# Electric unmanned helicopter with spray tanks

## Who needs it
Spraying contractors and larger farms buy it through our dealers. They treat steep or wet plots that tractors can't enter, and carry it in a van with one operator.

## Goals
- Carry 15 kg of liquid, at 35 kg take-off mass.
- Hover fully laden for 8 minutes with a fifth of the charge left.
- Spray at least 3.5 l/min in total, from outlets at least 1.1 m apart.
- Let the pilot set drop size in flight, independently of flow.
- Stay balanced as the liquid runs out.

## Size and handling
- In flight, no rotor wider than 2.5 m.
- In the van, 2.3 m long, 0.9 m wide and 0.7 m high.
- Packing it, and changing tanks and battery, must need no tools.

## Safety and duty
- Land at 1 m/s with full tanks without lasting damage.
- If drive power fails, the pilot must still be able to steer it down.
- The pilot can stop the rotor by radio. People working at the machine need a lock-out of their own.
- Work in up to 40 °C and sun, with crop chemicals on every outside surface.

## Must fit
- The 44.4 V battery chargers that our customers own.

## Making and cost
- 150 machines a year.
- Works cost €6,500; dealer price about €15,000.
- We are a metalworking and machining shop. We have no composite laminating, and €20,000 for moulds in all.
- Rotor blades get broken. We must be able to make replacements ourselves.

## Design

**What 35 kg asks of the rotor**

The hover comes first, because it sets motor, battery and span. Thrust is 35 × 9.81 = 343 N. A 2.23 m rotor sweeps 3.9 m², so the air goes down at √(343 / (2 × 1.225 × 3.9)) = 6.0 m/s and the ideal power is 2.05 kW. I allow an overall efficiency of 0.54 for blade drag and tail rotor: 3.8 kW, or 29 N m at 1,250 rpm. With 10% lost in motor and controller, that is 95 A at 44.4 V. An 18 Ah pack then gives 0.8 × 18 / 95 h = 9.1 minutes to the reserve. A 1.8 m rotor would draw about 118 A and last 7.3 minutes, which is too short. A full 2.5 m would save power, but moves the tail back by 135 mm and needs more nose weight to balance it.

Two coaxial rotors would need no tail. But with a second plane 0.15 of a radius higher, the machine would stand about 780 mm high, over the van's 700, and it needs a second head. I choose one rotor and a tail. Two blades share one spindle, so their pulls cancel in it, and both fold back along the boom.

The tail axis stands 1,350 mm behind the mast, which leaves 35 mm between the two rotor circles in plan. The tail needs 29 / 1.35 = 21 N of thrust in hover, and 34 N at the 46 N m peak. The battery goes in the nose to balance it. The tanks sit either side of the mast, centred on it fore and aft. If the dry machine balances at the mast, emptying them doesn't move the balance along the fuselage.

**Getting 29 N m to the mast**

A direct-drive motor would need nine times the torque of a geared one. Motor mass follows torque roughly, so 0.85 kg would become over 7 kg. I gear down nine to one instead: a 12-tooth hardened steel pinion on a 108-tooth acetal gear, module 1.5 and 34 mm wide. The tooth force in hover is 29 / 0.081 = 358 N, and the root stress 358 / (34 × 1.5 × 0.4) = 18 MPa. Whether the gear lasts at that, dry and at 65 °C, needs a running test at rated torque. Acetal is light and runs dry. It also grows: at 45 K above the shop, gear less aluminium frame comes to 0.3 mm, so I set the centres 0.3 mm wide. The drive is rated at 37 N m on the mast, against the 29 needed.

At peak the teeth push with 46 / 0.081 = 570 N. Thin side plates would bend under that and open the mesh. One milled plate therefore holds both the mast's middle bearing and a bearing beyond the pinion. Below, the gear deck's arms and two posts hold the motor mount.

A roller clutch sits inside the main gear. The tail gear is fixed to the mast's sleeve, beyond the clutch, so both rotors keep turning together if the motor stops. A separate tail motor would be simpler, but behind the same contactor it would lose its supply along with the main motor, and the steering with it. A shaft drive needs two bevel pairs. I use a 9 mm toothed belt with a quarter twist inside the 32 mm boom.

**Head and blades**

Blade and grip have about 0.32 kg m about the mast; at 131 rad/s they pull with 0.32 × 131² = 5.5 kN. A thrust bearing in each grip takes that, and two needle bearings take the 28 N m of bending. The hub bolt carries 46 / 0.015 = 3.07 kN across each 5 mm shear plane, 156 MPa, so it is a 12.9 shoulder screw with its plain shank in both planes.

We can't laminate carbon, and we must make the spares. The blades are routed from spruce, sealed and painted, between 7075 plates that run out as tapered spar caps to a radius of 500 mm. A steel bar in the nose brings the centre of mass forward, and a trim bar sawn to length balances each pair.

Three servos tilt and lift the swashplate. On a 20 mm horn each gives 125 N rated and 250 N at stall. I estimate up to 160 N on one rod, which is above the rating, so this needs testing. The three need a rating of 160 × 0.02 = 3.2 N m and a reserve on top, which the measured load must set. A fourth servo moves the tail pitch by push rod and forked crank; I expect 2 N m there against 2.5 rated.

**Spray**

A pressure nozzle's drops change with its flow, which the brief rules out. A spinning disc largely separates the two. Each 55 mm disc turns at up to 12,000 rpm, a rim speed of 34.6 m/s. Throwing 2 l/min off at that speed takes 0.0333 × 34.6 × 0.0275 = 0.032 N m, and I allow 0.005 for the shaft seal. A motor of 0.025 N m would slow to about 7,600 rpm at full flow and lose the finest drops, so each is rated 0.045.

Each tank feeds its own 2 l/min diaphragm pump, flow meter and disc. If one side stopped alone, 7.5 kg at 184 mm would shift the balance by 7.5 × 184 / 27.5 = 50 mm. The spray board therefore stops both pumps when one flow fails.

The discs stand about 1.26 m apart on 16 mm tubes. Rigid booms would be 1.32 m wide in the van, so the outer tubes fold in by 80° beside the tanks. A knurled screw locks them in either position.

**Making 150 a year**

The cost aim and the mould budget decide most processes. Side frames, bulkheads and rack plates are laser-cut flat. Milling is kept mainly for bearing blocks, clamps, levers and the rotor head, and fitted screws in reamed holes locate the bearing blocks. One rotomoulded tank serves both sides, because the left one is the right one turned half round the mast. Blow moulding wants a dearer tool than 300 tanks can repay. The tank's threaded necks are turned and spin-welded in. The canopy halves and hatch are vacuum-formed.

Motors, servos, pumps, bearings, belt, autopilot and sensors are bought.

**Wiring, assembly and service**

Heavy leads run from the nose battery to the motor controller, the positive one through a contactor. Flight and spray each have a fused battery outlet, so a spray fault can't take down the servos. The contactor sits ahead of the gears, which keeps those leads away from them. Hoses and cables run inside the booms, through a notch at each fold. The radio order opens the contactor. A button at the rear does the same on the ground, drops the spray too, and leaves the servos alive.

Blocks go on the left frame first. The gear stack slides in from the side, the mast drops through it, and the motor follows. The right frame closes the box. Then come swashplate, head, tail, legs, electrics, canopy, racks and booms, and last the tanks and blades. The left and right servos come out of the closed frame from outside.

**Check against the brief**

- Liquid: not shown. Each tank must take 7.5 kg, with little air left: inside its walls it holds about 7.7 litres. The moulding's tolerance must be worked out before the mould is ordered, and the tank enlarged if that takes the rest.
- Take-off mass: 20 kg dry plus 15 kg is 35 kg, by estimate and with no reserve. It could come out nearly a kilo over; to be weighed. That kilo, and what the other changes add, must come off the whole machine, as canopy, frames and racks are too light to yield it alone.
- Hover: 9.1 minutes calculated at 15 °C. Thinner air at 40 °C makes it 99 A and 8.7 minutes; electronics and excess mass must still be added. To be tested.
- Flow: 4 l/min by the pumps' rating; to be tested with hoses.
- Outlet spacing: met, 1.26 m against 1.1.
- Drop size: the pilot sets disc speed apart from flow, but the drops must be measured at low and full flow. If flow changes them too much, the cups need grooves. At full speed and full flow a disc takes 0.032 + 0.005 = 0.037 N m of its motor's 0.045. The seal's drag is an estimate, to be tested. At their full rating the disc motors take 2 × 5.9 A, with pumps and lamps 18.1 A, of the converter's 20. The cups are plain, without grooves.
- Balance: to be weighed. Fore and aft the tanks are centred on the mast. Sideways it relies on the flow meters, as there is no balance pipe.
- Rotor: met, 2.23 m against 2.5.
- Van: met, about 2.05 × 0.75 × 0.615 m with both blades straight back, against 2.3 × 0.9 × 0.7.
- No tools: met for folding, tanks and battery. The battery's hatch has two knurled screws that turn by hand, as screws with a socket would need a key.
- Landing: to be tested. The straight, unsprung legs reach an estimated 480 of their 503 MPa at 1 m/s, and a harder landing bends them. That is too close: the legs need a thicker wall. That also stiffens them, so it must be settled together with the harder shock on saddles and bulkheads.
- Power failure: clutch and tail drive allow for a dead motor, controller or contactor; to be tested in flight. Missed if the whole battery fails, because the servos live on it too. A small back-up battery, charged on board from the main pack, must then feed servos and autopilot; its size has to be worked out.
- Radio stop and lock-out: both cut the drive, but there is no brake, so the rotor coasts to a stop; to be tested. Both rely on one solid-state contactor, which can fail closed, so a second cut-off must be worked out. The blades pass over the button, so nobody may reach for it or come near until they stand still; warning plates beside the button and on both outer rack plates say so, and the manual must say it too.
- Heat and chemicals: gear clearance is calculated for 65 °C inside; the rest is to be tested. Solvents can crack the PC hatch and swell the EPDM clasps, so both need a resistant material. Lithium-polymer packs usually stop at 60 °C, so the battery's cooling must be worked out.
- Chargers: the pack's 44.4 V suits them; its plug is still to be tried on the customers' chargers.
- Own blades: met for making, as wood and plates are cut and bonded here without laminating. That they hold 5.5 kN must be shown by pull and overspeed tests.
- Works cost, dealer price, mould budget and hours for 150 a year: not worked out; release waits for them. Flat plates, one tank mould for both sides and wooden blades help.

Two more weak spots: the swashplate servos may be loaded above their rating, and the canopy halves come off only after the tank racks.

Stronger servos, thicker leg walls, the back-up battery, the second cut-off, the battery's cooling, a resistant hatch and clasps, and the saving of weight are not in the model that follows. Next:

1. Work out, draw and test servos, legs, back-up battery, second cut-off, battery cooling, and the hatch and clasps in resistant material. Release waits for these.
2. Weigh and lighten the machine; release waits for that too.
3. Work out the tank's tolerance, the costs and the hours, write the rotor warning into the manual and do the tests still open above. Release waits for these as well.

design.py (build123d, millimetres) builds the pieces and their assembly, and ends with product, the parts list, where each made piece names the folder of its shop programs. Part 1 of 5:

FILE: design.py
"""Electric crop-spraying helicopter, 35 kg at take-off. The nose points to -y and the mast stands on x = y = 0."""

import contextlib
import functools
import math

from build123d import *


# ---- Canopy: two formed halves that meet on the centre plane
CANOPY_WALL = 1.6
CANOPY_SEAM = 0.3  # each rim stops so far from the centre plane
CANOPY_HALF = 88
# Control outlines (y, z) at each x: nose, brow, roof front, roof rear, tail top, tail bottom, belly rear, belly front, chin
CANOPY_RINGS = [
    (0, [(-494, 303), (-325, 465), (-90, 506), (125, 506), (335, 362), (335, 276), (150, 272), (-230, 210), (-452, 210)]),
    (42, [(-489, 303), (-323, 462), (-90, 504), (122, 504), (326, 357), (326, 281), (147, 275), (-230, 212), (-447, 212)]),
    (57, [(-483, 303), (-319, 458), (-89, 502), (118, 502), (300, 360), (300, 290), (138, 281), (-230, 220), (-440, 220)]),
    (66, [(-425, 309), (-292, 443), (-83, 500), (108, 500), (266, 368), (266, 301), (125, 287), (-228, 234), (-396, 234)]),
    (79, [(-315, 322), (-222, 430), (-66, 489), (86, 489), (210, 382), (210, 317), (102, 299), (-195, 278), (-292, 278)]),
    (CANOPY_HALF, [(-205, 338), (-148, 413), (-46, 457), (58, 457), (152, 388), (152, 330), (80, 313), (-130, 308), (-190, 308)]),
    (CANOPY_HALF, [(-150, 349), (-112, 396), (-34, 412), (45, 412), (122, 386), (122, 340), (66, 330), (-98, 329), (-138, 329)]),
]
CANOPY_CORNERS = [0.16, 0.36, 0.3, 0.33, 0.4, 0.3, 0.4, 0.4, 0.42]  # each corner's rounding, as a share of its shorter side
TURRET_TOP = 540
TURRET_RINGS = {484: (72, 106), TURRET_TOP: (59, 84)}  # z: half width, half length
TURRET_LEAN = 6  # each half is centred so far beyond the seam, for draft
CHEEK_AT, CHEEK_RADIUS, CHEEK_HALF_LENGTH = (46, -352, 327), 36, 76
TURRET_BLEND, CHEEK_BLEND = 12, 15
INTAKE = [(40, 277), (33, 255)]  # its upper and lower corners (x, z); a sunk lip would lock on the forming tool
INTAKE_ROUND, INTAKE_BACK = 4, 440
BELLY_HALF, BELLY_FRONT, BELLY_TOP = 36, -240, 323  # the opening for frames and boom
BAY_HALF, BAY_FRONT, BAY_REAR = 38, -395, -161  # the opening under the hatch
HATCH_HALF, HATCH_FRONT, HATCH_REAR, HATCH_ROUND = 52, (-425, 370), (-138, 499), 13
HATCH_WALL, HATCH_GAP = 1.7, 1
HATCH_SCREW_X, HATCH_SCREW_Y, WELL_NUT_D = 12, -149, 8
HATCH_SCREW = (12, 6), 14  # its head, for the fingers, and its length
HATCH_PAD_X, HATCH_PAD_Y = 36, -406  # hook-and-loop coins under its front corners
# Where each clasp is aimed from (y, z), and which way: turret, roof, brow, nose, chin; then turret, roof and tail from behind
CLASPS = [((-200, 523), (1, 0)), ((-118, 600), (0, -1)), ((-600, 341), (1, 0)), ((-600, 293), (1, 0)), ((-600, 216), (1, 0))]
CLASPS += [((200, 523), (-1, 0)), ((185, 600), (0, -1)), ((285, 600), (0, -1))]
CLASP_LONG, CLASP_WIDE, CLASP_THICK, CLASP_PEG_X, CLASP_PEG_D = 34, 13, 2.5, 8, 4
POST_Y, POST_Z, GROMMET_HOLE, GROMMET_LIP = 95, 357, 12, 2  # posts that carry canopy and tank rack

# ---- Tanks: 8 litres each, the same moulding on both sides; x is measured outward from the handle
TANK_X, TANK_BOTTOM, TANK_TOP, TANK_WALL = 184, 161, 380, 2.5
TANK_INNER, TANK_OUTER, TANK_ROUND, TANK_BLEND = -84, 81, 15, 3
TANK_HALF_LENGTH = 122
TANK_SECTION = [(-42, TANK_BOTTOM), (30, TANK_BOTTOM), (TANK_OUTER, 177), (TANK_OUTER, TANK_TOP), (-38, TANK_TOP), (TANK_INNER, 299), (TANK_INNER, 175)]
TANK_BROW_Z, TANK_BROW_Y = 319, 84
SHOULDER_X, SHOULDER_Z, SHOULDER_FOOT, SHOULDER_HALF = 121, 294, 256, 66
RECESS_X, RECESS_HALF, RECESS_TOP, RECESS_ROUND = 71.5, 60, 222, 5  # for the rack's tongue
HANDLE_WIDE, HANDLE_DEEP, HANDLE_TOP, HANDLE_KNEE, HANDLE_ROUND = 28, 24, 462, 414, 6
HANDLE_GAP = 66  # half the length of the hand hole
NECK_X, NECK_D, NECK_PITCH, NECK_HIGH, NECK_PILOT, NECK_BORE = 53, 96, 3, 22, 76, 80  # under the cap
SPIGOT_D, SPIGOT_PITCH, SPIGOT_HIGH, SPIGOT_BORE = 24, 2, 14, 12
SPIGOT_PILOT, SPIGOT_FLANGE, SPIGOT_RELIEF = 18, (30, 2.5), (21, 3)

CAP_D, CAP_HIGH, CAP_FLUTES, CAP_TOP, BREATHER_D = 106, 29, 30, 3.5, 4
CAP_SEAL, CAP_GROOVE = (81, 4), (82, 92.2, 3.2)  # its O-ring is stretched on the groove's inner wall, and stays there
OUTLET_D, OUTLET_LOW, OUTLET_PORT, OUTLET_PORT_Z, OUTLET_SEAL = 31, 133.5, 6, 129, 2.4
STRAINER_D, STRAINER_BORE, STRAINER_LONG, STRAINER_FLANGE, STRAINER_WINDOW = 10.5, 8, 45, 14.8, 6  # stands in the outlet neck

# ---- Threads and clearance holes
PITCHES = {3: 0.5, 4: 0.7, 5: 0.8, 6: 1, 8: 1.25, 10: 1.5}
CLEAR = {3: 3.4, 4: 4.5}
FIT_HOLE, FIT_DEEP = 5.03, 4.5  # reamed for the 5 mm shoulders of the fitted screws
LEAD_IN, PRESS, BOND = 0.5, 0.01, 0.03  # chamfer of a bore; interference of a bearing ring; room for retaining compound

FRAME_HALF, FRAME_T = 30, 2
SKIN = FRAME_HALF + FRAME_T
BAR, BAR_SCREW_X = 12, 13  # cross bars
CORNER_LONG, CORNER_HOLES = 20, (5, 14)  # corner blocks
STATION_Y, BULKHEAD_T = 169, 3  # inner face of the bulkheads
BULKHEAD_BAR_Z, WEB_BAR_Z, BRACE_BAR_Z = (180, 203), 255, 191.5
BATTERY_SIZE, BATTERY_Y, BATTERY_Z = (58, 225, 165), -277.5, 230
BATTERY_TABS, STRAP_Y, STRAP_WIDE, STRAP_T, STRAP_SLOT_Z = (-360, -205), -285, 25, 0.9, 354
BATTERY_HANDLE, BATTERY_HANDLE_BAR = (16, 112, 34), 8
GUIDE_BAR = (-56, 448)
# The windows (y, z) that cables pass, each lined with grommet strip
CABLE_WINDOWS = {
    "Lower": [(-140, 188), (-140, 263), (-20, 263), (-20, 188)],
    "Middle": [(-22, 268), (-22, 310), (42, 310), (42, 268)],
    "Rear": [(116, 286), (116, 356), (140, 356), (186, 324), (186, 286)],
    "Upper": [(-146, 372), (-120, 418), (-110, 418), (-110, 372)],
}
WINDOW_ROUND, TRIM_T, TRIM_LIP = 5, 0.8, 1.5
CROSS_BARS = [(s * (STATION_Y - BAR / 2), z) for s in (-1, 1) for z in BULKHEAD_BAR_Z] + [(STATION_Y - BAR / 2, WEB_BAR_Z), GUIDE_BAR]
CROSS_BARS += [(BATTERY_Y + s * (BATTERY_SIZE[1] + BAR + 1) / 2, z) for s, z in ((-1, 262), (1, 262), (1, 362))]

# ---- Mast and drive, all
MAST_D, MAST_BORE, MAST_FOOT, MAST_TOP = 15, 15.03, 321, 583
BLOCK_T, BLOCK_SCREW_Y = 12, 14
UPPER_BLOCK_Z, PINION_BLOCK_Z, DECK_Z = 444, 400, 320  # undersides
DECK_SCREWS_Y = (-14, 34, 78)
MAST_BEARING, SMALL_BEARING, PINION_BEARING = (15, 32, 9), (8, 16, 5), (8, 22, 7)  # 6002, 688 and 608
CIRCLIP_T, CIRCLIP_GROOVE, CIRCLIP_EDGE = 1, (23, 1.1), 1.5  # DIN 472, 22 x 1, under the 608
COLLAR_D, COLLAR_HIGH = 30, 8
MAIN_MODULE, MAIN_TEETH, PINION_TEETH, SHIFT, MAIN_GEAR_Z, MAIN_FACE, GEAR_WEB = 1.5, 108, 12, 0.3, 358, 34, 8
TAIL_MODULE, TAIL_TEETH, TAIL_PINION_TEETH, TAIL_GEAR_Z, TAIL_FACE = 1, 110, 22, 347, 8
BACKLASH, PINION_HUB, PINION_BLOCK_T = 0.1, 7, 11
WARM_ROOM = 0.3  # the main gear grows so much toward its pinion at 45 K above the shop
MOTOR_Y = -MAIN_MODULE * (MAIN_TEETH + PINION_TEETH) / 2 - WARM_ROOM
COUNTER_Y = TAIL_MODULE * (TAIL_TEETH + TAIL_PINION_TEETH) / 2
SLEEVE_Z, SLEEVE_PIN_Z, SLEEVE_BOSS, SLEEVE_FLANGE, SLEEVE_SEAT = DECK_Z + BLOCK_T, 337.5, 26, 44, 28
CLUTCH, CLUTCH_Z, CLUTCH_SEAT = (25, 32, 30), 361.5, 31.95  # roller clutch HFL2530; its drawn cup wants a tight seat in light metal
GEAR_HUB_D, GEAR_FLANGE, MAIN_BOLTS, TAIL_BOLTS = 42, 62, 52, 36
MOTOR_D, MOTOR_LONG, MOTOR_BOLTS, MOUNT_Z, MOUNT_T, MOUNT_SCREW_Y = 56, 87, 30, 343, 8, 16
VENT_R, VENT_WIDE, VENT_ARC = 19, 10, 28  # four air inlets between the motor's bolts, alike in its end shield and its mount
MOUNT_POST_AT, MOUNT_POST_D = (19.5, -60.5), 10  # two posts tie the mount to the deck's arms, between motor and tail gear
SHAFT_D, CASE_HALF = 8, 20  # countershaft and tail shaft; half the room between their bearings
FLAT_DEEP, FLAT_LONG, END_FLOAT = 0.5, 6, 0.2  # the seats of their set screws; play between their bearings
COUNTER_BLOCK_T, COUNTER_SCREW_Y = 8, 9
PULLEY_TEETH, PULLEY_OD, PULLEY_HUB, PULLEY_FLANGE, PULLEY_FACE = 24, 22.16, 7.5, 1.2, 10.3  # HTD 3M
PULLEY_LONG, PULLEY_MIDDLE = PULLEY_HUB + 2 * PULLEY_FLANGE + PULLEY_FACE, PULLEY_HUB + PULLEY_FLANGE + PULLEY_FACE / 2
BELT_TEETH, BELT_WIDE, BELT_THICK = 880, 9, 1.2
TAIL_Y, BOOM_Z = COUNTER_Y + 3 * (BELT_TEETH - PULLEY_TEETH) / 2, DECK_Z - CASE_HALF

# ---- Rotor head; heights are measured from the spindle
ROTOR_Z, ROTOR_R = 595, 1115
HUB_D, HUB_HALF, HUB_NECK, HUB_FOOT = 21, 30, 13.5, -45
HUB_HEAD, HUB_BEVEL, HUB_DIMPLE_X, HUB_DIMPLE = 19, 5, 13, (9, 1)
HUB_BOLT_Z, HUB_BOLT_SEAT = -20, (10, 1.5)  # its lock nut stands proud, in reach of a spanner
HUB_CLAMP, HUB_SLIT = (-10.5, -32), (2, 21, 7)
SPINDLE_D, DAMPER, DAMPER_DEEP = 12, (12, 17, 10), 9.5
GRIP_NEEDLES, GRIP_THRUST = (12, 16, 10), (10, 24, 9)  # HK1210 and 51100, for 28 N m and 5.5 kN from each blade
GRIP_ROOT, OUTER_BEARING, GRIP_SHOULDER, GRIP_CONE, GRIP_FORK, GRIP_END = 32, 47, 58, 60, 72, 114
SPINDLE_WASHER = (22, 6.4, 5)  # covers the thrust bearing's race
GRIP_D, GRIP_HIGH, BLADE_BOLT, FORK_MOUTH = 33, 31, 103, (3, 2)
SPINDLE_HALF = GRIP_SHOULDER + GRIP_THRUST[2]
ARM_SCREWS, ARM_FLAT, ARM_T, PITCH_R = (45, 55), 13.5, 9, 40
ARM_PLAY, ARM_BAND, ARM_GROOVE_END, ARM_GROOVE_ROUND = 0.05, 0.02, 62.5, 3.2  # the grip's groove, whose walls keep the pitch arm from rocking on its screws
# The root is flat from its end to the end of its rivets (cuff), and runs out into the aerofoil by run
BLADE = dict(thick=11, nose=24, flat=14, tail=56, edge=1.6, root=82, wide=21, bolt=BLADE_BOLT, cuff=155, run=215, full=240, tip=ROTOR_R)
BLADE |= dict(fork=14, core=8.2, glue=0.2, rivet=4, rivets=[(x, y) for x in (124, 136, 148) for y in (-10, 10)])  # core: between the root plates
ROOT_PLAY, ROOT_PAD_END, ROOT_RELIEF, RIVET_SINK = 0.1, 118, 0.3, 1.5  # a root in its open fork; the plates lie lower beyond their pads
SPAR_END, SPAR_HALF = 500, (11, 4)  # the root plates run on as tapered spar caps, let in flush, for want of carbon
BLADE_BOLT_HOLE, ROOT_BUSH_D, ROOT_COLLAR_D = 8.05, 12, 24
# A steel bar in the nose brings the blade's centre of mass forward to a third of its chord; a trim weight beyond it balances the pair
WEIGHT_SPAN, WEIGHT_Y, WEIGHT_TOP, WEIGHT_SECTION, WEIGHT_SLOT = (280, 1020), -15.5, 2.4, (5.9, 5), 6
TRIM_WEIGHT_LONG, TRIM_WEIGHT_ROOM = 35, 70

SWASH_Z, SWASH_T, SWASH_LIFT, SWASH_TILT = 499, 10, (-8, 13), 10
SWASH_BALL, SWASH_RACE, SWASH_BEARING, SWASH_DROP = (17, 25, 14), 30, (30, 42, 7), 6.5  # GE17C and 6806
SERVO_BALLS = [(51, -29.5), (-51, -29.5), (0, 59)]
SERVO_BALL_Z = -SWASH_DROP - SWASH_T / 2
FOLLOWER_PIVOT, FOLLOWER_R, FOLLOWER_ARM, FOLLOWER_LINK = (20, -47), 28, 40, 28
KNUCKLE, LEVER_T, PIVOT_D, PIVOT_LONG = 8, 4.8, 4, 5
GUIDE_PIN, GUIDE_PIN_HOLE, GUIDE_BOSS, GUIDE_T = (4, 50), 3.97, 36, 3
SPOOL_D, SPOOL_WAIST, SPOOL_GAP, SPOOL_BORE = 10, 7, 4.6, 4.1
SERVO_CASE, SERVO_AXIS, SERVO_EARS, SERVO_EAR_T, SERVO_HOLES, SERVO_UP, SERVO_DOWN = (40.4, 20), 10.1, 54.5, 2.5, (49.5, 10), 10, 26.7
SERVO_MID = SERVO_AXIS - SERVO_CASE[0] / 2
SERVO_SCREWS = [(SERVO_MID + s * SERVO_HOLES[0] / 2, t * SERVO_HOLES[1] / 2) for s in (-1, 1) for t in (-1, 1)]
HORN_R, HORN_TOP, SERVO_Z, TAIL_SERVO, NUT_PLATE_T = 20, 17.5, 422, (130, 250), 3
BALL_D, BALL_SEAT, BALL_TOP, EYE_LONG = 7.5, 6, 3, 16

# ---- Tail
BOOM_D, BOOM_WALL, CLAMP_Y, BRACE_CLAMP_Y = 32, 1, (100, 205), 850
BOOM_BORE, BOOM_SLOT, DOG_D, DOG = 32.1, (4, 14), 3.5, 2.5  # dog-point screws key the boom at both ends
CLAMP_T, CLAMP_HIGH, CLAMP_SCREW_Z, CLAMP_TOP_X, CLAMP_BOLT_X, CLAMP_ROW = 16, 44, 14, 13, 22, 4
TAIL_CLAMP, TAIL_HIGH, TAIL_PLATE_T, FIN_T = (-74, -38), 46, 6, 3  # from the tail shaft
CLAMP_SLIT = 4
TAIL_BOLTS_AT = [(y, z) for y in (-67, -45) for z in (-19.5, 19.5)]
BRACE_D, BRACE_WALL, BRACE_EYE = 8, 1, 5
TAIL_HUB_X, TAIL_HUB_D, TAIL_R = -71, 16, 200
TAIL_BEARING, TAIL_THRUST = (8, 14, 4), (8, 16, 5)  # MR148 and F8-16M, for 2.2 kN from each blade and grip
TAIL_GRIP_ROOT, TAIL_OUTER_BEARING, TAIL_GRIP_SHOULDER, TAIL_GRIP_FORK, TAIL_GRIP_END, TAIL_GRIP_SIZE = 8.5, 16, 20.5, 30, 51, (24, 22.5)
TAIL_BLADE = dict(thick=5, nose=11, flat=7, tail=25, edge=0.9, root=32, wide=10.5, bolt=43, cuff=68, run=90, full=96, tip=TAIL_R)
TAIL_BLADE |= dict(fork=8, core=5.2, glue=0.1, rivet=3, rivets=[(60, -5), (60, 5)])
TAIL_BOLT_HOLE, TAIL_WASHER = 5.05, (14, 5.3, 2.5)
EAR_R, EAR_T, TAIL_LINK = 16, 6, 20
SLIDER_BEARING = (10, 19, 5)  # 6800
SLIDER_X, SLIDER_T, SLIDER_FLANGE, SLIDER_LUG, SLIDER_SLOT, YOKE_T = -35, 8, 1.5, 19.5, (4.05, 4.5), 8
YOKE_X = TAIL_HUB_X + TAIL_LINK
CRANK_PIVOT, CRANK_BALL_X = (-CASE_HALF - TAIL_PLATE_T - BAR / 2, -26), 2
CRANK_POST, CRANK_POST_D, CRANK_PIN, CRANK_SCREW_Z = (-39, -40), 10, (4, 12), 12
CRANK_Z = BOOM_Z - TAIL_HIGH / 2 - PIVOT_LONG + 0.1
PUSH_ROD_D, ROD_GUIDE, ROD_GUIDE_X, ROD_GUIDE_DROP, TIE_Y = 8, (34, 8, 20), -1.7, 10.5, (360, 560, 760)

# ---- Bulkheads, legs and skids
TUBE_D, TUBE_WALL = 16, 1.5
TUBE_Y = STATION_Y + BULKHEAD_T + TUBE_D / 2
SKID_X, SKID_RING_D, SKID_BEND, SKID_TIP = 227, 25, 48, 88
SKID_FRONT, SKID_REAR, SKID_RING_Y, SKID_RING_LONG = -328, 260, 205, 22
SKID_Z = SKID_RING_D / 2
LEG_ANGLE, LEG_OFFSET, LEG_FOOT, LEG_TOP, LEG_PIN, LEG_SADDLES = 43.5, 4, 14, 245, 28, (152, 233)  # along the leg, from the skid
FOOT_T, FOOT_LONG = 20, 42
FOOT_HALF, FOOT_SOLE, FOOT_EAR, FOOT_SLIT, FOOT_SCREW_Z = 11.5, 14.5, 36, (5, -3.5), 31  # from the skid's centre, inward and up
SADDLE_T, SADDLE_HIGH, SADDLE_SCREW = 10, 21.5, 11
BULKHEAD_WINDOW, BULKHEAD_ROUND = [(3, 142), (54, 142), (32, 169), (3, 169)], 1.5
UPRIGHT_X, UPRIGHT_WIDE, UPRIGHT_TOP = 285, 9, 195
ARM_SCREWS_AT = [(113, 150), (171, 135), (198, 135), (222, 135)]
SENSOR_Z, SENSOR_SCREW_X = 191.5, 27
ANTENNA_BAR_Z, ANTENNA_BAR_HALF, ANTENNA_BAR_D, ANTENNA_BAR_WALL, ANTENNA_X = 107, 157, 8, 1.5, 129
CLIP_X, CLIP_SCREW_Z, CLIP_SIZE = 83, (117, 133), (18, 16, 41)
ANTENNA_BASE, ANTENNA_LONG = (26, 16, 28), 34
TRAY_Z, TRAY_HALF, TRAY_BLOCK_X = 113, 50, 25
PUMP_X, PUMP_Z, PUMP_D, PUMP_Y, PUMP_FEET, RADAR_Y, RADAR_FEET = 27, 143, 41, -60, (26, 56), 70, (84, 50)

# ---- Tank racks
RACK_X, OUTER_RACK_X, OUTER_RACK_TOP, RACK_T, RACK_TUBE_D, RACK_TUBE_Y = 93, 256, 174.2, 2, 10, 85
RACK_TUBE_Z, RACK_BLOCK_Z, BUMPER_Z, BUMPER_Y = TANK_BOTTOM - RACK_TUBE_D / 2, 147, 272, 70
TONGUE_HALF, TONGUE_TOP = 50, 205  # stands in the tank's recess
BAIL_D, BAIL_Z, BAIL_REACH, BAIL_BEND, BAIL_VEE = 7, 371, 68, 10, 18
BAIL_HALF, BAIL_BLOCK, BAIL_SCREWS = 92.7, (23, 52, 16), (12, 362)
KEEPER_HIGH, KNOB_X = 14, 7.5
BAIL_X = RACK_X + RACK_T + BAIL_D / 2 + 0.1

# ---- Spray booms and atomizers; u runs outward along the boom
SPRAY_ROOT, SPRAY_RISE, SPRAY_SADDLES, SPRAY_JOINT, SPRAY_LONG = (55, 205), 3, (8, 38), 229, 513
ROOT_SLEEVE_AT, ROOT_SLEEVE, JOINT_COLLAR = 47, (19, 28), (20, 8)
JOINT_SIZE, JOINT_FRONT, LAMP_SCREWS, JOINT_SCREWS = (100, 28, 27), -10, (92, 21), (-42, -28)
# The outer boom folds in beside its tank; along the boom from the pivot
BOOM_FOLD, INNER_END, OUTER_START, NOTCH_END, NOTCH_FLOOR = 80, -20, -5, 14, 3.5
CHANNEL, LAMP_WINDOW, LOCK_AT = 16.3, (-16, 11), (43, 11.2)
STOW_AT = (LOCK_AT[1] / math.tan(math.radians(BOOM_FOLD / 2)), LOCK_AT[1])  # the lock screw's second hole, behind the folded tube
REST_SPAN, REST_WALL_END, REST_SCREW = (-15, 5.5), -6.5, -28
SOCKET_DEEP, SOCKET_NOSE, SOCKET_T, SOCKET_BOLTS, CHEEK_T = 36, 14, 20, [(8, 10), (8, -10)], 2
ATOMIZER_AT, ATOMIZER_TILT = (60, -23.5), 26 - SPRAY_RISE  # from the boom's end
HOUSING_D, HOUSING_HIGH, HOUSING_THREAD, GUARD_D, GUARD_T, GUARD_SPIGOT = 33, 78, 30, 64, 2, 8
RING_D, RING_HIGH, RING_SLIT, RING_BOLTS = 39, 22, 5, [(-26, 5), (-26, 17)]
DISC_D, DISC_TOP, DISC_FLOOR, DISC_LOW, DISC_TIP = 55, -8, -17, -29, -39
FEED_R, SPINNER_BOLTS, SPINNER_SHAFT = 23.5, 19, 4
FEED_TUBE, FEED_TOP, FEED_STEM, FEED_BEND, FEED_ANGLE, FEED_RUN = (3, 0.5), 3, 5, 6, 80, 10  # leads the liquid to the hub

# ---- Electrics
ESC_AT, ESC_FEET = (-95, 298), (90, 36)
CONTACTOR_AT, CONTACTOR_FEET = (-141, 339), 44  # ahead of the gears, so that no battery lead to the motor passes them
REGULATOR_AT, REGULATOR_SIZE, REGULATOR_FEET = (52, 427), (64, 28, 20), 54
P_CLIPS_Y, P_CLIP_Z, P_CLIP_D, P_CLIP_WIDE, P_CLIP_T, P_CLIP_REACH = (-74, -32), 438, 4, 10, 1.2, 10  # hold the regulator's lead above the right servo
BOARD_AT, BOARD_SIZE, BOARD_HOLES, BOARD_T, BOARD_LIFT = (-92, 298), (110, 64), (102, 56), 1.6, 6
STOP_AT, STOP_HOLE = (-48, 243), 16.2
WARNING_SIZE, WARNING_AT, WARNING_Z = (56, 28, 0.5), (66, 226), 170  # beside the stop button, and on the outer rack plates
CONVERTER_Y, MODEM_Y, BOX_FEET = 14, -128, (72, 32)
AUTOPILOT_SIZE, AUTOPILOT_Y = (44, 84, 24), 148
BATTERY_PLUG, BATTERY_PLUG_Y, BATTERY_SOCKET = (34, 18, 22), -182, 8
METER_X, METER_Y, METER_SIZE, METER_FEET, METER_PORTS = 35, 120, (26, 30, 22), 20, 7
PLUGS = {"Signal plug": ((8, 6), 13, 5), "Power plug": ((10, 9), 18, 8)}  # section, length, and depth in its socket


# ---- Sketches and holes that many pieces share

X, Y, Z = Vector(1, 0, 0), Vector(0, 1, 0), Vector(0, 0, 1)
ON_BASE = (Align.CENTER, Align.CENTER, Align.MIN)


def outline(corners, radius=0):
    """A polygon through (u, v) or (u, v, radius), with its corners rounded."""
    with BuildSketch(mode=Mode.PRIVATE) as sketch:
        points = [c[:2] for c in corners]
        clockwise = sum(a[0] * b[1] - b[0] * a[1] for a, b in zip(points, points[1:] + points[:1])) < 0
        Polygon(*(points[::-1] if clockwise else points), align=None)
        radii = [c[2] if len(c) > 2 else radius for c in corners]
        for r in sorted(set(radii) - {0}):
            fillet([v for v in sketch.vertices() if any(own == r and math.dist(p, (v.X, v.Y)) < 1e-4 for p, own in zip(points, radii))], r)
    return sketch.sketch


def both_sides(half):
    """The corners of an outline that is symmetric about u = 0."""
    return list(half) + [(-c[0], *c[1:]) for c in half[::-1] if c[0]]


def inset(corners, by):
    """The corners of a polygon, each side moved inward."""
    points, moved = [Vector(*c[:2]) for c in corners], []
    way = math.copysign(1, sum(a.cross(b).Z for a, b in zip(points, points[1:] + points[:1])))
    for before, corner, after in zip(points[-1:] + points[:-1], points, points[1:] + points[:1]):
        a, b = (Z.cross(side.normalized()) * way for side in (corner - before, after - corner))
        moved.append(tuple(corner + (a + b) * (by / (1 + a.dot(b))))[:2])
    return moved


def facing(at, along, x=None):
    """A place whose z points along a direction."""
    return Location(Plane(at, x_dir=x, z_dir=along))


def grid(wide, long, about=(0, 0)):
    return [(about[0] + s * wide / 2, about[1] + t * long / 2) for s in (-1, 1) for t in (-1, 1)]


def circle_of(d, count, start=0):
    return [tuple(Vector(d / 2, 0).rotate(Axis.Z, start + 360 * k / count))[:2] for k in range(count)]


def mapped(place, point):
    return (place * Location(Vector(point))).position


def drill(at, along, d, depth, lead_in=0):
    """A flat-ended or through hole in the piece being built."""
    with Locations(facing(at, along)):
        Cylinder(d / 2, depth, align=ON_BASE, mode=Mode.SUBTRACT)
        if lead_in:
            Cone(d / 2 + lead_in, d / 2, lead_in, align=ON_BASE, mode=Mode.SUBTRACT)


def tap(at, along, d, depth):
    """A blind thread, with its core hole three pitches deeper."""
    core, deep = d - PITCHES[d], depth + 3 * PITCHES[d]
    drill(at, along, d, depth)
    drill(at, along, core, deep)
    with Locations(facing(Vector(at) + Vector(along).normalized() * deep, along)):
        Cone(core / 2, 0, 0.3 * core, align=ON_BASE, mode=Mode.SUBTRACT)


def holes(spots, d):
    """Round holes in the sketch being built."""
    with Locations(*spots):
        Circle(d / 2, mode=Mode.SUBTRACT)


def lathe_section(outer, inner=()):
    """Half the section of a turned piece from its profiles of (diameter, z), for Plane.XZ."""
    inner = list(inner) or [(0, outer[0][1]), (0, outer[-1][1])]
    return outline([(d / 2, z) for d, z in list(outer) + inner[::-1]])


def turned(outer, inner=()):
    with BuildPart(mode=Mode.PRIVATE) as piece:
        with BuildSketch(Plane.XZ):
            add(lathe_section(outer, inner))
        revolve(axis=Axis.Z)
    return piece.part


def rod_profile(d, low, high, edge=LEAD_IN):
    return [(d - 2 * edge, low), (d, low + edge), (d, high - edge), (d - 2 * edge, high)]


def bore_profile(d, low, high, edge=0.3):
    return rod_profile(d, low, high, -edge)[:1] + [(d, low + edge), (d, high - edge), (d + 2 * edge, high)]


def tube(d, bore, long):
    with BuildPart(mode=Mode.PRIVATE) as piece:
        with BuildSketch():
            Circle(d / 2)
            Circle(bore / 2, mode=Mode.SUBTRACT)
        extrude(amount=long)
    return piece.part


def lever(centres, r):
    """Round-ended bars from each point to the next."""
    with BuildSketch(mode=Mode.PRIVATE) as sketch:
        for a, b in zip(centres, centres[1:]):
            with Locations(((a[0] + b[0]) / 2, (a[1] + b[1]) / 2)):
                SlotCenterToCenter(math.dist(a, b), 2 * r, rotation=math.degrees(math.atan2(b[1] - a[1], b[0] - a[0])))
    return sketch.sketch


def round_inside(sketch, r):
    """Rounds a sketch's inside corners, as a cutter leaves them."""
    face = sketch.face()
    covered = lambda v: sum(face.is_inside(Vector(v) + Vector(0.2, 0).rotate(Axis.Z, 15 * k + 7)) for k in range(24))
    if corners := [v for v in sketch.vertices() if covered(v) > 13]:
        fillet(corners, r)


def gear_teeth(module, count, shift=0.0):
    """Involute teeth of 20 degrees, one of them centred on +x."""
    pitch, angle = module * count / 2, math.radians(20)
    base, tip, root = pitch * math.cos(angle), pitch + module * (1 + shift), pitch - module * (1.25 - shift)
    involute = lambda r: math.tan(a := math.acos(min(base / r, 1))) - a
    half = lambda r: (module * (math.pi / 2 + 2 * shift * math.tan(angle)) - BACKLASH) / 2 / pitch + involute(pitch) - involute(r)
    radii, edges = [root, (root + 2 * max(root, base) + 3 * tip) / 6, tip], []
    point = lambda r, k, side: Vector(r, 0).rotate(Axis.Z, math.degrees(2 * math.pi * k / count + side * half(r)))
    for k in range(count):
        flanks = [[point(r, k, -1) for r in radii], [point(r, k, 1) for r in radii[::-1]]]
        edges += [Edge.make_three_point_arc(*flanks[0]), Edge.make_line(flanks[0][2], flanks[1][0]), Edge.make_three_point_arc(*flanks[1])]
        edges.append(Edge.make_line(flanks[1][2], point(root, k + 1, -1)))
    return Face(Wire(edges))


# ---- Canopy


def canopy_net(depth):
    """The control points of the skin, ring by ring, moved inward by depth."""
    net = [[Vector(x, y, z) for y, z in corners] for x, corners in CANOPY_RINGS]
    count, moved = len(net[0]), []
    for i, ring in enumerate(net):
        moved.append([])
        for j, point in enumerate(ring):
            sides = [(point - ring[j - 1], j - 1), (ring[(j + 1) % count] - point, (j + 1) % count)]
            spans = [k for k in (i - 1, i) if 0 <= k < len(net) - 1]
            inward = [side.cross(net[k + 1][j] - net[k][j] + net[k + 1][other] - net[k][other]).normalized() for side, other in sides for k in spans]
            inward = [Vector(0, n.Y, n.Z).normalized() for n in inward] if i == 0 else [-X] if ring[0].X == CANOPY_HALF else inward
            mean = sum(inward, Vector()).normalized()
            moved[-1].append(point + mean * (depth * len(inward) / sum(mean.dot(n) for n in inward)))
    return moved


def soft_corners(points):
    """A ring as quadratic Bezier curves and straights, in turn."""
    bends = []
    for before, corner, after, share in zip(points[-1:] + points[:-1], points, points[1:] + points[:1], CANOPY_CORNERS):
        reach = share * min((corner - before).length, (after - corner).length)
        bends.append([corner + (before - corner).normalized() * reach, corner, corner + (after - corner).normalized() * reach])
    return [strip for bend, following in zip(bends, bends[1:] + bends[:1]) for strip in (bend, [bend[2], following[0]])]


@functools.cache
def canopy_hull(depth=0.0):
    """The right half of the fuselage as a solid, its skin moved inward by depth."""
    rings, faces = [soft_corners(ring) for ring in canopy_net(depth)], []
    for strip in zip(*rings):
        joints = [strip[0], *([(p + q) / 2 for p, q in zip(a, b)] for a, b in zip(strip[1:-2], strip[2:-1])), strip[-1]]
        faces += [Face.make_bezier_surface(list(rows)) for rows in zip(joints, strip[1:-1], joints[1:])]
    ends = [Face(Wire([Edge.make_bezier(*strip) for strip in ring])) for ring in (rings[0], rings[-1])]
    return Solid(Shell(faces + ends)).fix()


@functools.cache
def canopy_body(depth=0.0, above=0.0):
    """The hull with the mast turret and the cheek blended into it; the turret runs on above its rim by above."""
    (z0, low), (z1, high) = TURRET_RINGS.items()
    run = above / (z1 - z0)
    with BuildPart() as body:
        for z, (wide, long) in ((z0, low), (z1 + above, [b + (b - a) * run for a, b in zip(low, high)])):
            with BuildSketch(Plane.XY.offset(z)):
                with Locations((-TURRET_LEAN, 0)):
                    Ellipse(long - depth, wide + TURRET_LEAN - depth, rotation=90)
        loft()
        split(bisect_by=Plane.YZ, keep=Keep.TOP)
        add(canopy_hull(depth))
        fillet([edge for edge in body.edges(Select.NEW) if edge.center().X > 1 and edge.center().Z > z0 + 1], TURRET_BLEND + depth)
        with BuildSketch(Plane(CHEEK_AT, x_dir=Y, z_dir=Z)):
            Ellipse(CHEEK_HALF_LENGTH - depth, CHEEK_RADIUS - depth)
            split(bisect_by=Plane.XZ, keep=Keep.BOTTOM)
        revolve(axis=Axis(CHEEK_AT, Y))
        fillet(body.faces().filter_by(GeomType.REVOLUTION).edges(), CHEEK_BLEND + depth)
    return body.part


def on_skin(start, way, body=None):
    """Where a line from outside meets the right half, and the outward direction there."""
    hits = (body or canopy_hull()).find_intersection_points(Axis(start, way))
    return min(hits, key=lambda hit: (hit[0] - Vector(start)).length)


@functools.cache
def clasp_seats():
    """For each clasp, the middle between its pegs and the outward direction."""
    hits = [on_skin((CLASP_PEG_X, *start), (0, *way), canopy_body()) for start, way in CLASPS]
    return [(Vector(0, p.Y, p.Z), Vector(0, n.Y, n.Z).normalized()) for p, n in hits]


@functools.cache
def hatch_seat():
    point, normal = on_skin((HATCH_SCREW_X, HATCH_SCREW_Y, ROTOR_Z), -Z)
    return Vector(0, point.Y, point.Z), Vector(0, normal.Y, normal.Z).normalized()


def canopy_holes():
    """Place, direction and diameter of the holes in the right half."""
    pegs = [(p + X * CLASP_PEG_X, -n, CLASP_PEG_D) for p, n in clasp_seats()]
    posts = [(Vector(CANOPY_HALF, y, POST_Z), -X, GROMMET_HOLE) for y in (-POST_Y, POST_Y)]
    return pegs + posts + [(hatch_seat()[0] + X * HATCH_SCREW_X, -hatch_seat()[1], WELL_NUT_D)]


# Openings in the rim: half width, then the corners (y, z) of what is cut away
CANOPY_OPENINGS = [(BELLY_HALF, (BELLY_FRONT, 190), (350, BELLY_TOP)), (BAY_HALF, (BAY_FRONT, 360), (BAY_REAR, 520))]


@functools.cache
def make_canopy_right():
    with BuildPart() as openings:
        for half, (y0, z0), (y1, z1) in CANOPY_OPENINGS:
            with Locations((0, (y0 + y1) / 2, (z0 + z1) / 2)):
                Box(2 * half, y1 - y0, z1 - z0)
        with BuildSketch(Plane.XZ.offset(INTAKE_BACK)):
            add(outline(both_sides(INTAKE), INTAKE_ROUND))
        extrude(amount=60)
        for at, along, d in canopy_holes():
            with Locations(facing(at - along * 3, along)):
                Cylinder(d / 2, 8, align=ON_BASE)
        with Locations(X * CANOPY_SEAM):
            Box(10, 1200, 1200, align=(Align.MAX, Align.CENTER, Align.CENTER))
    with BuildPart() as canopy:
        add(canopy_body())
        add(canopy_body(CANOPY_WALL, 5), mode=Mode.SUBTRACT)
        add(openings.part, mode=Mode.SUBTRACT)
    return canopy.part


def make_canopy_left():
    with BuildPart() as canopy:
        add(mirror(make_canopy_right(), Plane.YZ, mode=Mode.PRIVATE))
    return canopy.part


HATCH_CHORD = Vector(0, *HATCH_REAR) - Vector(0, *HATCH_FRONT)
HATCH_PLANE = Plane(Vector(0, *HATCH_FRONT) + HATCH_CHORD / 2, x_dir=X, z_dir=X.cross(HATCH_CHORD))


def hatch_dome(depth):
    """The brow of the fuselage in the hatch's own coordinates."""
    with BuildPart(mode=Mode.PRIVATE) as dome:
        add(HATCH_PLANE.to_local_coords(canopy_hull(depth)))
        split(bisect_by=Plane.XY.offset(-24), keep=Keep.TOP)
        mirror(about=Plane.YZ)
    return dome.part


def hatch_outline():
    half = HATCH_CHORD.length / 2
    return outline(both_sides([(HATCH_HALF - 3, -half), (HATCH_HALF, -half / 3, 0), (HATCH_HALF - 1, half)]), HATCH_ROUND)


def hatch_holes():
    point, normal = hatch_seat()
    local = lambda p: HATCH_PLANE.to_local_coords(p)
    return [(local(point + X * x + normal * (HATCH_GAP + HATCH_WALL)), local(point - normal) - local(point), CLEAR[4]) for x in (-HATCH_SCREW_X, HATCH_SCREW_X)]


def make_hatch():
    with BuildPart() as hatch:
        with BuildSketch():
            add(hatch_outline())
        extrude(amount=60, both=True)
        add(hatch_dome(-HATCH_GAP - HATCH_WALL), mode=Mode.INTERSECT)
        add(hatch_dome(-HATCH_GAP), mode=Mode.SUBTRACT)
        for at, along, d in hatch_holes():
            drill(at - along * 2, along, d, 6)
    return hatch.part


def make_hatch_tab():
    """Rubber washer and pull tab under the two hatch screws."""
    with BuildPart() as tab:
        with BuildSketch():
            SlotCenterToCenter(2 * HATCH_SCREW_X, 12)
            with Locations((0, 8)):
                RectangleRounded(14, 22, 4)
            holes([(-HATCH_SCREW_X, 0), (HATCH_SCREW_X, 0)], CLEAR[4])
        extrude(amount=2)
    return tab.part


def make_clasp():
    """A rubber strap with a pull tab; its two barbed pegs button the canopy halves together."""
    with BuildPart() as clasp:
        with BuildSketch():
            SlotOverall(CLASP_LONG, CLASP_WIDE)
            with Locations((CLASP_LONG / 2, 0)):
                SlotOverall(18, 7)
        extrude(amount=CLASP_THICK)
        chamfer(clasp.faces().sort_by(Axis.Z)[-1].edges(), 0.8)
        neck = -CANOPY_WALL - 0.4
        with Locations((-CLASP_PEG_X, 0), (CLASP_PEG_X, 0)):
            add(turned([(3, neck - 2.5), (CLASP_PEG_D + 1, neck - 0.5), (CLASP_PEG_D + 1, neck), (CLASP_PEG_D, neck), (CLASP_PEG_D, 0)]))
    return clasp.part


# ---- Tanks


@functools.cache
def tank_body(depth=0.0):
    """The tank as a solid, its skin moved inward by depth."""
    side = both_sides([(TANK_HALF_LENGTH, TANK_BOTTOM - 40), (TANK_HALF_LENGTH, TANK_BROW_Z), (TANK_BROW_Y - 21, TANK_TOP + 30.5)])
    with BuildPart() as hull:
        with BuildSketch(Plane.XZ):
            add(outline(inset(TANK_SECTION, depth)))
        extrude(amount=TANK_HALF_LENGTH + 1, both=True)
        with BuildSketch(Plane.YZ):
            add(outline(inset(side, depth)))
        extrude(amount=SHOULDER_X, both=True, mode=Mode.INTERSECT)
        fillet(hull.edges(), TANK_ROUND - depth)
        with BuildPart(mode=Mode.PRIVATE) as recess:
            with Locations((RECESS_X - depth, 0, RECESS_TOP + depth)):
                Box(50, 2 * (RECESS_HALF + depth), 100, align=(Align.MIN, Align.CENTER, Align.MAX))
            fillet(recess.edges(), RECESS_ROUND + depth)
        add(recess.part, mode=Mode.SUBTRACT)
        fillet(hull.edges(Select.NEW), 4 - depth)
    with BuildPart() as shoulder:
        with BuildSketch(Plane.XZ):
            add(outline(inset([(0, SHOULDER_FOOT), (TANK_OUTER - 20, SHOULDER_FOOT - 19), (SHOULDER_X, SHOULDER_Z), (SHOULDER_X, TANK_TOP), (0, TANK_TOP)], depth)))
        extrude(amount=SHOULDER_HALF - depth, both=True)
        fillet(shoulder.edges(), TANK_ROUND - 3 - depth)
    arch = both_sides([(TANK_HALF_LENGTH - 3, TANK_BROW_Z - 50), (TANK_HALF_LENGTH - 3, HANDLE_KNEE), (TANK_BROW_Y, HANDLE_TOP)])
    hand_hole = both_sides([(HANDLE_GAP, TANK_BROW_Z - 20), (HANDLE_GAP, HANDLE_TOP - HANDLE_DEEP)])
    with BuildPart() as handle:
        with BuildSketch(Plane.YZ):
            add(outline(inset(arch, depth), HANDLE_DEEP + 10 - depth))
            add(outline(inset(hand_hole, -depth), 14 + depth), mode=Mode.SUBTRACT)
        extrude(amount=HANDLE_WIDE / 2 - depth, both=True)
        fillet([edge for face in handle.faces().filter_by(Axis.X) for edge in face.edges()], HANDLE_ROUND - depth)
    with BuildPart() as tank:
        add(hull.part)
        add(shoulder.part)
        if depth:
            fillet([edge for edge in tank.edges(Select.NEW) if edge.center().X > NECK_X and edge.center().Z < TANK_TOP - depth - 0.01], depth)
        add(handle.part)
        fillet(tank.edges(Select.NEW), TANK_BLEND + depth)
    return tank.part


def make_tank():
    with BuildPart() as tank:
        add(tank_body())
        add(tank_body(TANK_WALL), mode=Mode.SUBTRACT)
        with Locations((NECK_X, 0, TANK_TOP)):
            Cylinder(NECK_PILOT / 2, 4 * TANK_WALL, mode=Mode.SUBTRACT)
        with Locations((0, 0, TANK_BOTTOM)):
            Cylinder(SPIGOT_PILOT / 2, 4 * TANK_WALL, mode=Mode.SUBTRACT)
    return tank.part


NECK_THREAD = NECK_HIGH - 5.5
NECK_OUT = [(NECK_PILOT - 2, -6), (NECK_PILOT - 0.1, -5), (NECK_PILOT - 0.1, 0), (NECK_D, 0), (NECK_D, NECK_THREAD - 1.5), (NECK_D - 4, NECK_THREAD + 0.5), (NECK_D - 4, NECK_HIGH)]
NECK_IN = [(NECK_PILOT - 8, -6), (NECK_PILOT - 8, 2), (NECK_BORE, 8), (NECK_BORE, NECK_HIGH)]


def make_filler_neck():
    """Spin-welded into the tank."""
    return turned(NECK_OUT, NECK_IN)


CAP_SEAT = NECK_HIGH - 0.7  # where the neck's rim lies in the cap
CAP_THREAD = CAP_SEAT - 1.5 * NECK_PITCH
CAP_CORE = round(NECK_D - 1.08 * NECK_PITCH, 1)
CAP_OUT = [(CAP_D - 1, 0), (CAP_D, 0.5), (CAP_D, CAP_HIGH - 3), (CAP_D - 3, CAP_HIGH - 1), (CAP_D - 16, CAP_HIGH)]
CAP_BORE = [(NECK_D, 0), (NECK_D, CAP_THREAD), (CAP_CORE, CAP_THREAD), (CAP_CORE, CAP_SEAT)]
CAP_IN = CAP_BORE + [(NECK_PILOT, CAP_SEAT), (NECK_PILOT, CAP_HIGH - CAP_TOP), (BREATHER_D, CAP_HIGH - CAP_TOP), (BREATHER_D, CAP_HIGH)]


def make_filler_cap():
    """Fluted; the breather valve sits in its middle."""
    with BuildPart() as cap:
        add(turned(CAP_OUT, CAP_IN))
        with PolarLocations(CAP_D / 2 + 3.7, CAP_FLUTES):
            with Locations((0, 0, 6)):
                Cylinder(4.5, CAP_HIGH, align=ON_BASE, mode=Mode.SUBTRACT)
        with Locations(Z * CAP_SEAT):
            add(tube(CAP_GROOVE[1], CAP_GROOVE[0], CAP_GROOVE[2]), mode=Mode.SUBTRACT)
    return cap.part


SPIGOT_THREAD = SPIGOT_FLANGE[1] + SPIGOT_RELIEF[1]  # where it starts
SPIGOT_OUT = [(SPIGOT_PILOT - 0.1, -TANK_WALL), (SPIGOT_PILOT - 0.1, 0), (SPIGOT_FLANGE[0], 0), SPIGOT_FLANGE, (SPIGOT_RELIEF[0], SPIGOT_FLANGE[1]), (SPIGOT_RELIEF[0], SPIGOT_THREAD)]
SPIGOT_OUT += [(SPIGOT_D, SPIGOT_THREAD), (SPIGOT_D, SPIGOT_HIGH - 1), (SPIGOT_D - 2, SPIGOT_HIGH)]
SPIGOT_IN = [(SPIGOT_BORE, -TANK_WALL), (SPIGOT_BORE, SPIGOT_HIGH)]


def make_outlet_neck():
    """Spin-welded into the tank's floor and flush with it, so that the tank runs dry."""
    return turned(SPIGOT_OUT, SPIGOT_IN)


OUTLET_SEAT, OUTLET_HIGH = TANK_BOTTOM - SPIGOT_HIGH - OUTLET_LOW, TANK_BOTTOM - 3 - OUTLET_LOW
OUTLET_CORE = round(SPIGOT_D - 1.08 * SPIGOT_PITCH, 1)
OUTLET_OUT = rod_profile(OUTLET_D, 0, OUTLET_HIGH, 1)
OUTLET_FLOOR = OUTLET_SEAT - OUTLET_SEAL
OUTLET_IN = [(OUTLET_PORT, 0), (OUTLET_PORT, OUTLET_FLOOR), (OUTLET_CORE, OUTLET_FLOOR), (OUTLET_CORE, OUTLET_SEAT), (SPIGOT_D, OUTLET_SEAT), (SPIGOT_D, OUTLET_HIGH)]


def make_outlet_cap():
    """Screwed tight on its seal; the coupling under it swivels to its hose."""
    return turned(OUTLET_OUT, OUTLET_IN)


# ---- Frame

# Each servo: its side of the frame and its place
SERVOS = {
    "right servo": (1, facing((SKIN, SERVO_BALLS[0][1] - HORN_R, SERVO_Z), X, Y)),
    "left servo": (-1, facing((-SKIN, SERVO_BALLS[1][1] - HORN_R, SERVO_Z), -X, Y)),
    "rear servo": (-1, facing((-FRAME_HALF, SERVO_BALLS[2][1] + HORN_R, SERVO_Z), X, -Y)),
    "tail servo": (-1, facing((-FRAME_HALF, *TAIL_SERVO), X, Z)),
}
OUTSIDE_SERVOS = {1: "right servo", -1: "left servo"}  # their ears lie on the outer faces, so that they come out of the closed frame
COUNTER_BLOCK_Z = BOOM_Z - CASE_HALF - COUNTER_BLOCK_T
# The M4 screws through each side frame (y, z), piece by piece; two fitted screws a side locate all that carries a bearing
BLOCK_SCREWS = [(s * BLOCK_SCREW_Y, UPPER_BLOCK_Z + BLOCK_T / 2) for s in (-1, 1)]
DECK_SCREWS = [(y, DECK_Z + BLOCK_T / 2) for y in DECK_SCREWS_Y]
COUNTER_SCREWS = [(COUNTER_Y + s * COUNTER_SCREW_Y, COUNTER_BLOCK_Z + COUNTER_BLOCK_T / 2) for s in (-1, 1)]
MOUNT_SCREWS = [(MOTOR_Y + s * MOUNT_SCREW_Y, MOUNT_Z + MOUNT_T / 2) for s in (-1, 1)]
PINION_SCREWS = [(y, PINION_BLOCK_Z + PINION_BLOCK_T / 2) for y in (MOTOR_Y - COUNTER_SCREW_Y, -BLOCK_SCREW_Y, BLOCK_SCREW_Y)]
UPPER_JAWS, LOWER_JAWS = ([(y - CLAMP_ROW, BOOM_Z + s * CLAMP_SCREW_Z) for y in CLAMP_Y] for s in (1, -1))
FITTED_SCREWS = BLOCK_SCREWS + DECK_SCREWS[::2] + COUNTER_SCREWS + MOUNT_SCREWS + PINION_SCREWS[1:]
PLAIN_SCREWS = DECK_SCREWS[1:2] + PINION_SCREWS[:1] + UPPER_JAWS + CROSS_BARS  # the boom clamps' lower jaws stay free on the side of their slits
CONTACTOR_SCREWS = [(CONTACTOR_AT[0] + s * CONTACTOR_FEET / 2, CONTACTOR_AT[1]) for s in (-1, 1)]

REGULATOR_SCREWS = [(REGULATOR_AT[0] + s * REGULATOR_FEET / 2, REGULATOR_AT[1]) for s in (-1, 1)]
P_CLIP_SCREWS = [(y, P_CLIP_Z + P_CLIP_REACH) for y in P_CLIPS_Y]
TAB_LONG = 20


def side_frame(side):
    """In (y, z); the right one carries controller, contactor, flight regulator and one servo, the left one spray board and three servos."""
    rim = [(-407, 222), (-407, 290, 20), (-335, 366, 30), (-165, 380, 20), (-112, 458, 15), (112, 458, 15), (152, 376, 30), (224, 330, 12), (224, 274)]
    rim += [(STATION_Y, 274, 2), (STATION_Y, 170), (-STATION_Y, 170), (-STATION_Y, 222, 2)]
    tail_gear, main_gear = TAIL_MODULE * TAIL_TEETH / 2 + 3, MAIN_MODULE * MAIN_TEETH / 2 + 3  # the gear stack passes through its window
    gears = both_sides([(20, SLEEVE_Z - 0.5), (20, TAIL_GEAR_Z - 6), (tail_gear, TAIL_GEAR_Z - 6), (tail_gear, MAIN_GEAR_Z - 3), (main_gear, MAIN_GEAR_Z - 3), (main_gear, MAIN_GEAR_Z + MAIN_FACE + 3)])
    windows = [[(-382, 244), (-382, 288), (-328, 346), (-305, 348), (-305, 244)], [(-265, 244), (-265, 351), (-180, 358), (-180, 244)]]
    windows += [[(0, 188), (0, 256), (98, 256), (98, 188)], *CABLE_WINDOWS.values()]
    with BuildPart() as frame:
        with BuildSketch():
            add(outline(rim, 4))
            add(outline(gears, 2), mode=Mode.SUBTRACT)
            for window in windows:
                add(outline(window, WINDOW_ROUND), mode=Mode.SUBTRACT)
            holes(FITTED_SCREWS, FIT_HOLE)
            holes(PLAIN_SCREWS + (P_CLIP_SCREWS if side > 0 else LOWER_JAWS) + [(-POST_Y, POST_Z), (POST_Y, POST_Z)], CLEAR[4])
            holes(grid(*ESC_FEET, ESC_AT) + CONTACTOR_SCREWS + REGULATOR_SCREWS if side > 0 else grid(*BOARD_HOLES, BOARD_AT), CLEAR[3])
            with Locations((STRAP_Y, STRAP_SLOT_Z)):
                RectangleRounded(STRAP_WIDE + 3, 3, 1, mode=Mode.SUBTRACT)
            with Locations(*[(y, BATTERY_Z - FRAME_T / 2) for y in BATTERY_TABS]):
                Rectangle(TAB_LONG + 0.3, FRAME_T + 0.2, mode=Mode.SUBTRACT)
            for on, place in SERVOS.values():
                if on == side:
                    seen = lambda u, v: tuple(mapped(place, (u, v, 0)))[1:]
                    long, wide = SERVO_CASE[0] / 2 + 0.3, SERVO_CASE[1] / 2 + 0.3
                    add(outline([seen(SERVO_MID + u, v) for u, v in both_sides([(long, -wide), (long, wide)])], 0.8), mode=Mode.SUBTRACT)
                    holes([seen(*spot) for spot in SERVO_SCREWS], CLEAR[3])
        extrude(amount=FRAME_T)
    return frame.part


def make_side_frame_right():
    return side_frame(1)


def make_side_frame_left():
    return side_frame(-1)


def end_taps(rows, z):
    """The threads for both side frames in a piece that spans them."""
    for side in (-1, 1):
        for y in rows:
            tap((side * FRAME_HALF, y, z), X * -side, 4, 9)


def fitted_taps(rows, z):
    """The same, behind the reamed seats of fitted screws."""
    for side in (-1, 1):
        for y in rows:
            at, along = Vector(side * FRAME_HALF, y, z), X * -side
            drill(at, along, FIT_HOLE, FIT_DEEP)
            with Locations(facing(at + along * FIT_DEEP, along)):
                Cone(FIT_HOLE / 2, 0, 0.3 * FIT_HOLE, align=ON_BASE, mode=Mode.SUBTRACT)
            tap(at, along, 4, FIT_DEEP + 9)


def make_cross_bar():
    with BuildPart() as bar:
        with BuildSketch(Plane.YZ):
            RectangleRounded(BAR, BAR, 1)
        extrude(amount=FRAME_HALF, both=True)
        end_taps([0], 0)
        for x in (-BAR_SCREW_X, BAR_SCREW_X):
            drill((x, -BAR / 2, 0), Y, 4, BAR)
    return bar.part


def make_corner_block():
    """Two M3 threads at right angles, along x and along y."""
    with BuildPart() as block:
        with BuildSketch():
            RectangleRounded(BAR, BAR, 1)
        extrude(amount=CORNER_LONG)
        for way, z in zip((X, Y), CORNER_HOLES):
            drill(Z * z - way * BAR / 2, way, 3, BAR)
    return block.part


def seat_for(size, bonded=False):
    return round(size[1] + (BOND if bonded else -PRESS), 2)


def bearing_seat(at, along, size, through, depth, bonded=False):
    drill(at, along, seat_for(size, bonded), size[2], LEAD_IN)
    drill(at, along, through, depth)


def make_bearing_block():
    with BuildPart() as block:
        with BuildSketch():
            add(outline(both_sides([(12, -22, 6), (18, -19, 7), (FRAME_HALF, -19), (FRAME_HALF, 19), (18, 19, 7), (12, 22, 6)]), 1))
        extrude(amount=BLOCK_T)
        bearing_seat(Z * BLOCK_T, -Z, MAST_BEARING, 27, BLOCK_T)
        fitted_taps((-BLOCK_SCREW_Y, BLOCK_SCREW_Y), BLOCK_T / 2)
    return block.part


MOUNT_POSTS = both_sides([MOUNT_POST_AT])


def make_gear_deck():
    """Holds the mast's foot and the countershaft at the centre distance of their gears; its two arms take the motor mount's share of the tooth force."""
    (x, y), r = MOUNT_POST_AT, MOUNT_POST_D / 2
    with BuildPart() as deck:
        with BuildSketch():
            arm = [(x - r, -22, 8), (x - r, y - r, r - 0.1), (x + r, y - r, r - 0.1), (x + r, -30, 8)]
            add(outline(both_sides(arm + [(FRAME_HALF, -21), (FRAME_HALF, 84)]), 2))
            with Locations((0, DECK_SCREWS_Y[1] + 3)):
                RectangleRounded(30, 28, 7, mode=Mode.SUBTRACT)
            holes(MOUNT_POSTS, CLEAR[4])
        extrude(amount=BLOCK_T)
        bearing_seat(Z * BLOCK_T, -Z, MAST_BEARING, 27, BLOCK_T)
        bearing_seat(Y * COUNTER_Y, Z, SMALL_BEARING, 13, BLOCK_T)
        fitted_taps(DECK_SCREWS_Y[::2], BLOCK_T / 2)
        end_taps(DECK_SCREWS_Y[1:2], BLOCK_T / 2)
    return deck.part


def make_counter_block():
    with BuildPart() as block:
        with BuildSketch():
            RectangleRounded(2 * FRAME_HALF, 28, 2)
        extrude(amount=COUNTER_BLOCK_T)
        bearing_seat(Z * COUNTER_BLOCK_T, -Z, SMALL_BEARING, 13, COUNTER_BLOCK_T)
        fitted_taps((-COUNTER_SCREW_Y, COUNTER_SCREW_Y), COUNTER_BLOCK_T / 2)
    return block.part


PINION_SUNK = CIRCLIP_EDGE + CIRCLIP_GROOVE[1]  # the 608, from the mouth of its seat


def bored_pinion_block():
    """Upside down, with the mast at its origin and the motor at +y."""
    with BuildPart() as block:
        with BuildSketch():
            add(outline(both_sides([(FRAME_HALF, -22), (FRAME_HALF, 15 - MOTOR_Y)]), 2))
            add(outline(both_sides([(19, 22), (19, -17 - MOTOR_Y)]), 8), mode=Mode.SUBTRACT)
        extrude(amount=PINION_BLOCK_T)
        bearing_seat(Z * PINION_BLOCK_T, -Z, MAST_BEARING, 27, PINION_BLOCK_T)
        bearing_seat((0, -MOTOR_Y, PINION_BLOCK_T), -Z, (*PINION_BEARING[:2], PINION_SUNK + PINION_BEARING[2]), 19, PINION_BLOCK_T)
        rows = [-y for y, _ in PINION_SCREWS]
        fitted_taps(rows[1:], PINION_BLOCK_T / 2)
        end_taps(rows[:1], PINION_BLOCK_T / 2)
    return block.part


def make_pinion_block():
    """One plate from the mast's middle bearing to the bearing beyond the pinion: the tooth force closes in it, not across the side frames."""
    with BuildPart() as block:
        add(bored_pinion_block())
        drill((0, -MOTOR_Y, PINION_BLOCK_T - PINION_SUNK), Z, *CIRCLIP_GROOVE)
    return block.part


def motor_vents():
    with BuildSketch(mode=Mode.PRIVATE) as vents:
        for k in range(4):
            SlotArc(Edge.make_circle(VENT_R, start_angle=90 * k - VENT_ARC / 2, end_angle=90 * k + VENT_ARC / 2), VENT_WIDE)
    return vents.sketch


def make_motor_mount():
    """Open over the motor's air inlets; its rear edge runs round the tail gear."""
    with BuildPart() as mount:
        with BuildSketch():
            add(outline(both_sides([(20, -28), (FRAME_HALF, -21), (FRAME_HALF, 30), (24, 36)]), 2))
            holes([(0, -MOTOR_Y)], tip_d(TAIL_MODULE, TAIL_TEETH) + 5)
            add(motor_vents(), mode=Mode.SUBTRACT)
            holes(circle_of(MOTOR_BOLTS, 4, 45), CLEAR[4])
            holes([(x, y - MOTOR_Y) for x, y in MOUNT_POSTS], 4)
        extrude(amount=MOUNT_T)
        drill((0, 0, 0), Z, 16, MOUNT_T, LEAD_IN)
        fitted_taps((-MOUNT_SCREW_Y, MOUNT_SCREW_Y), MOUNT_T / 2)
    return mount.part


MOUNT_POST = (MOUNT_POST_D, CLEAR[4], MOUNT_Z - DECK_Z - BLOCK_T)


def make_mount_post():
    return tube(*MOUNT_POST)


def make_battery_tray():
    with BuildPart() as tray:
        with BuildSketch():
            RectangleRounded(2 * FRAME_HALF - 0.3, BATTERY_SIZE[1], 3)
            with Locations(*[(0, y - BATTERY_Y) for y in BATTERY_TABS]):
                Rectangle(2 * (FRAME_HALF + FRAME_T), TAB_LONG)
            with GridLocations(0, 70, 1, 3):
                SlotOverall(54, 34, rotation=90, mode=Mode.SUBTRACT)
        extrude(amount=FRAME_T)
    return tray.part


def make_nut_plate():
    """Backs one servo ear."""
    with BuildPart() as plate:
        with BuildSketch():
            RectangleRounded(8, SERVO_CASE[1], 2)
            holes([(0, -SERVO_HOLES[1] / 2), (0, SERVO_HOLES[1] / 2)], 3)
        extrude(amount=NUT_PLATE_T)
    return plate.part


AVIONICS_SCREWS = [(x, y - CLAMP_ROW) for x in (-CLAMP_TOP_X, CLAMP_TOP_X) for y in CLAMP_Y]
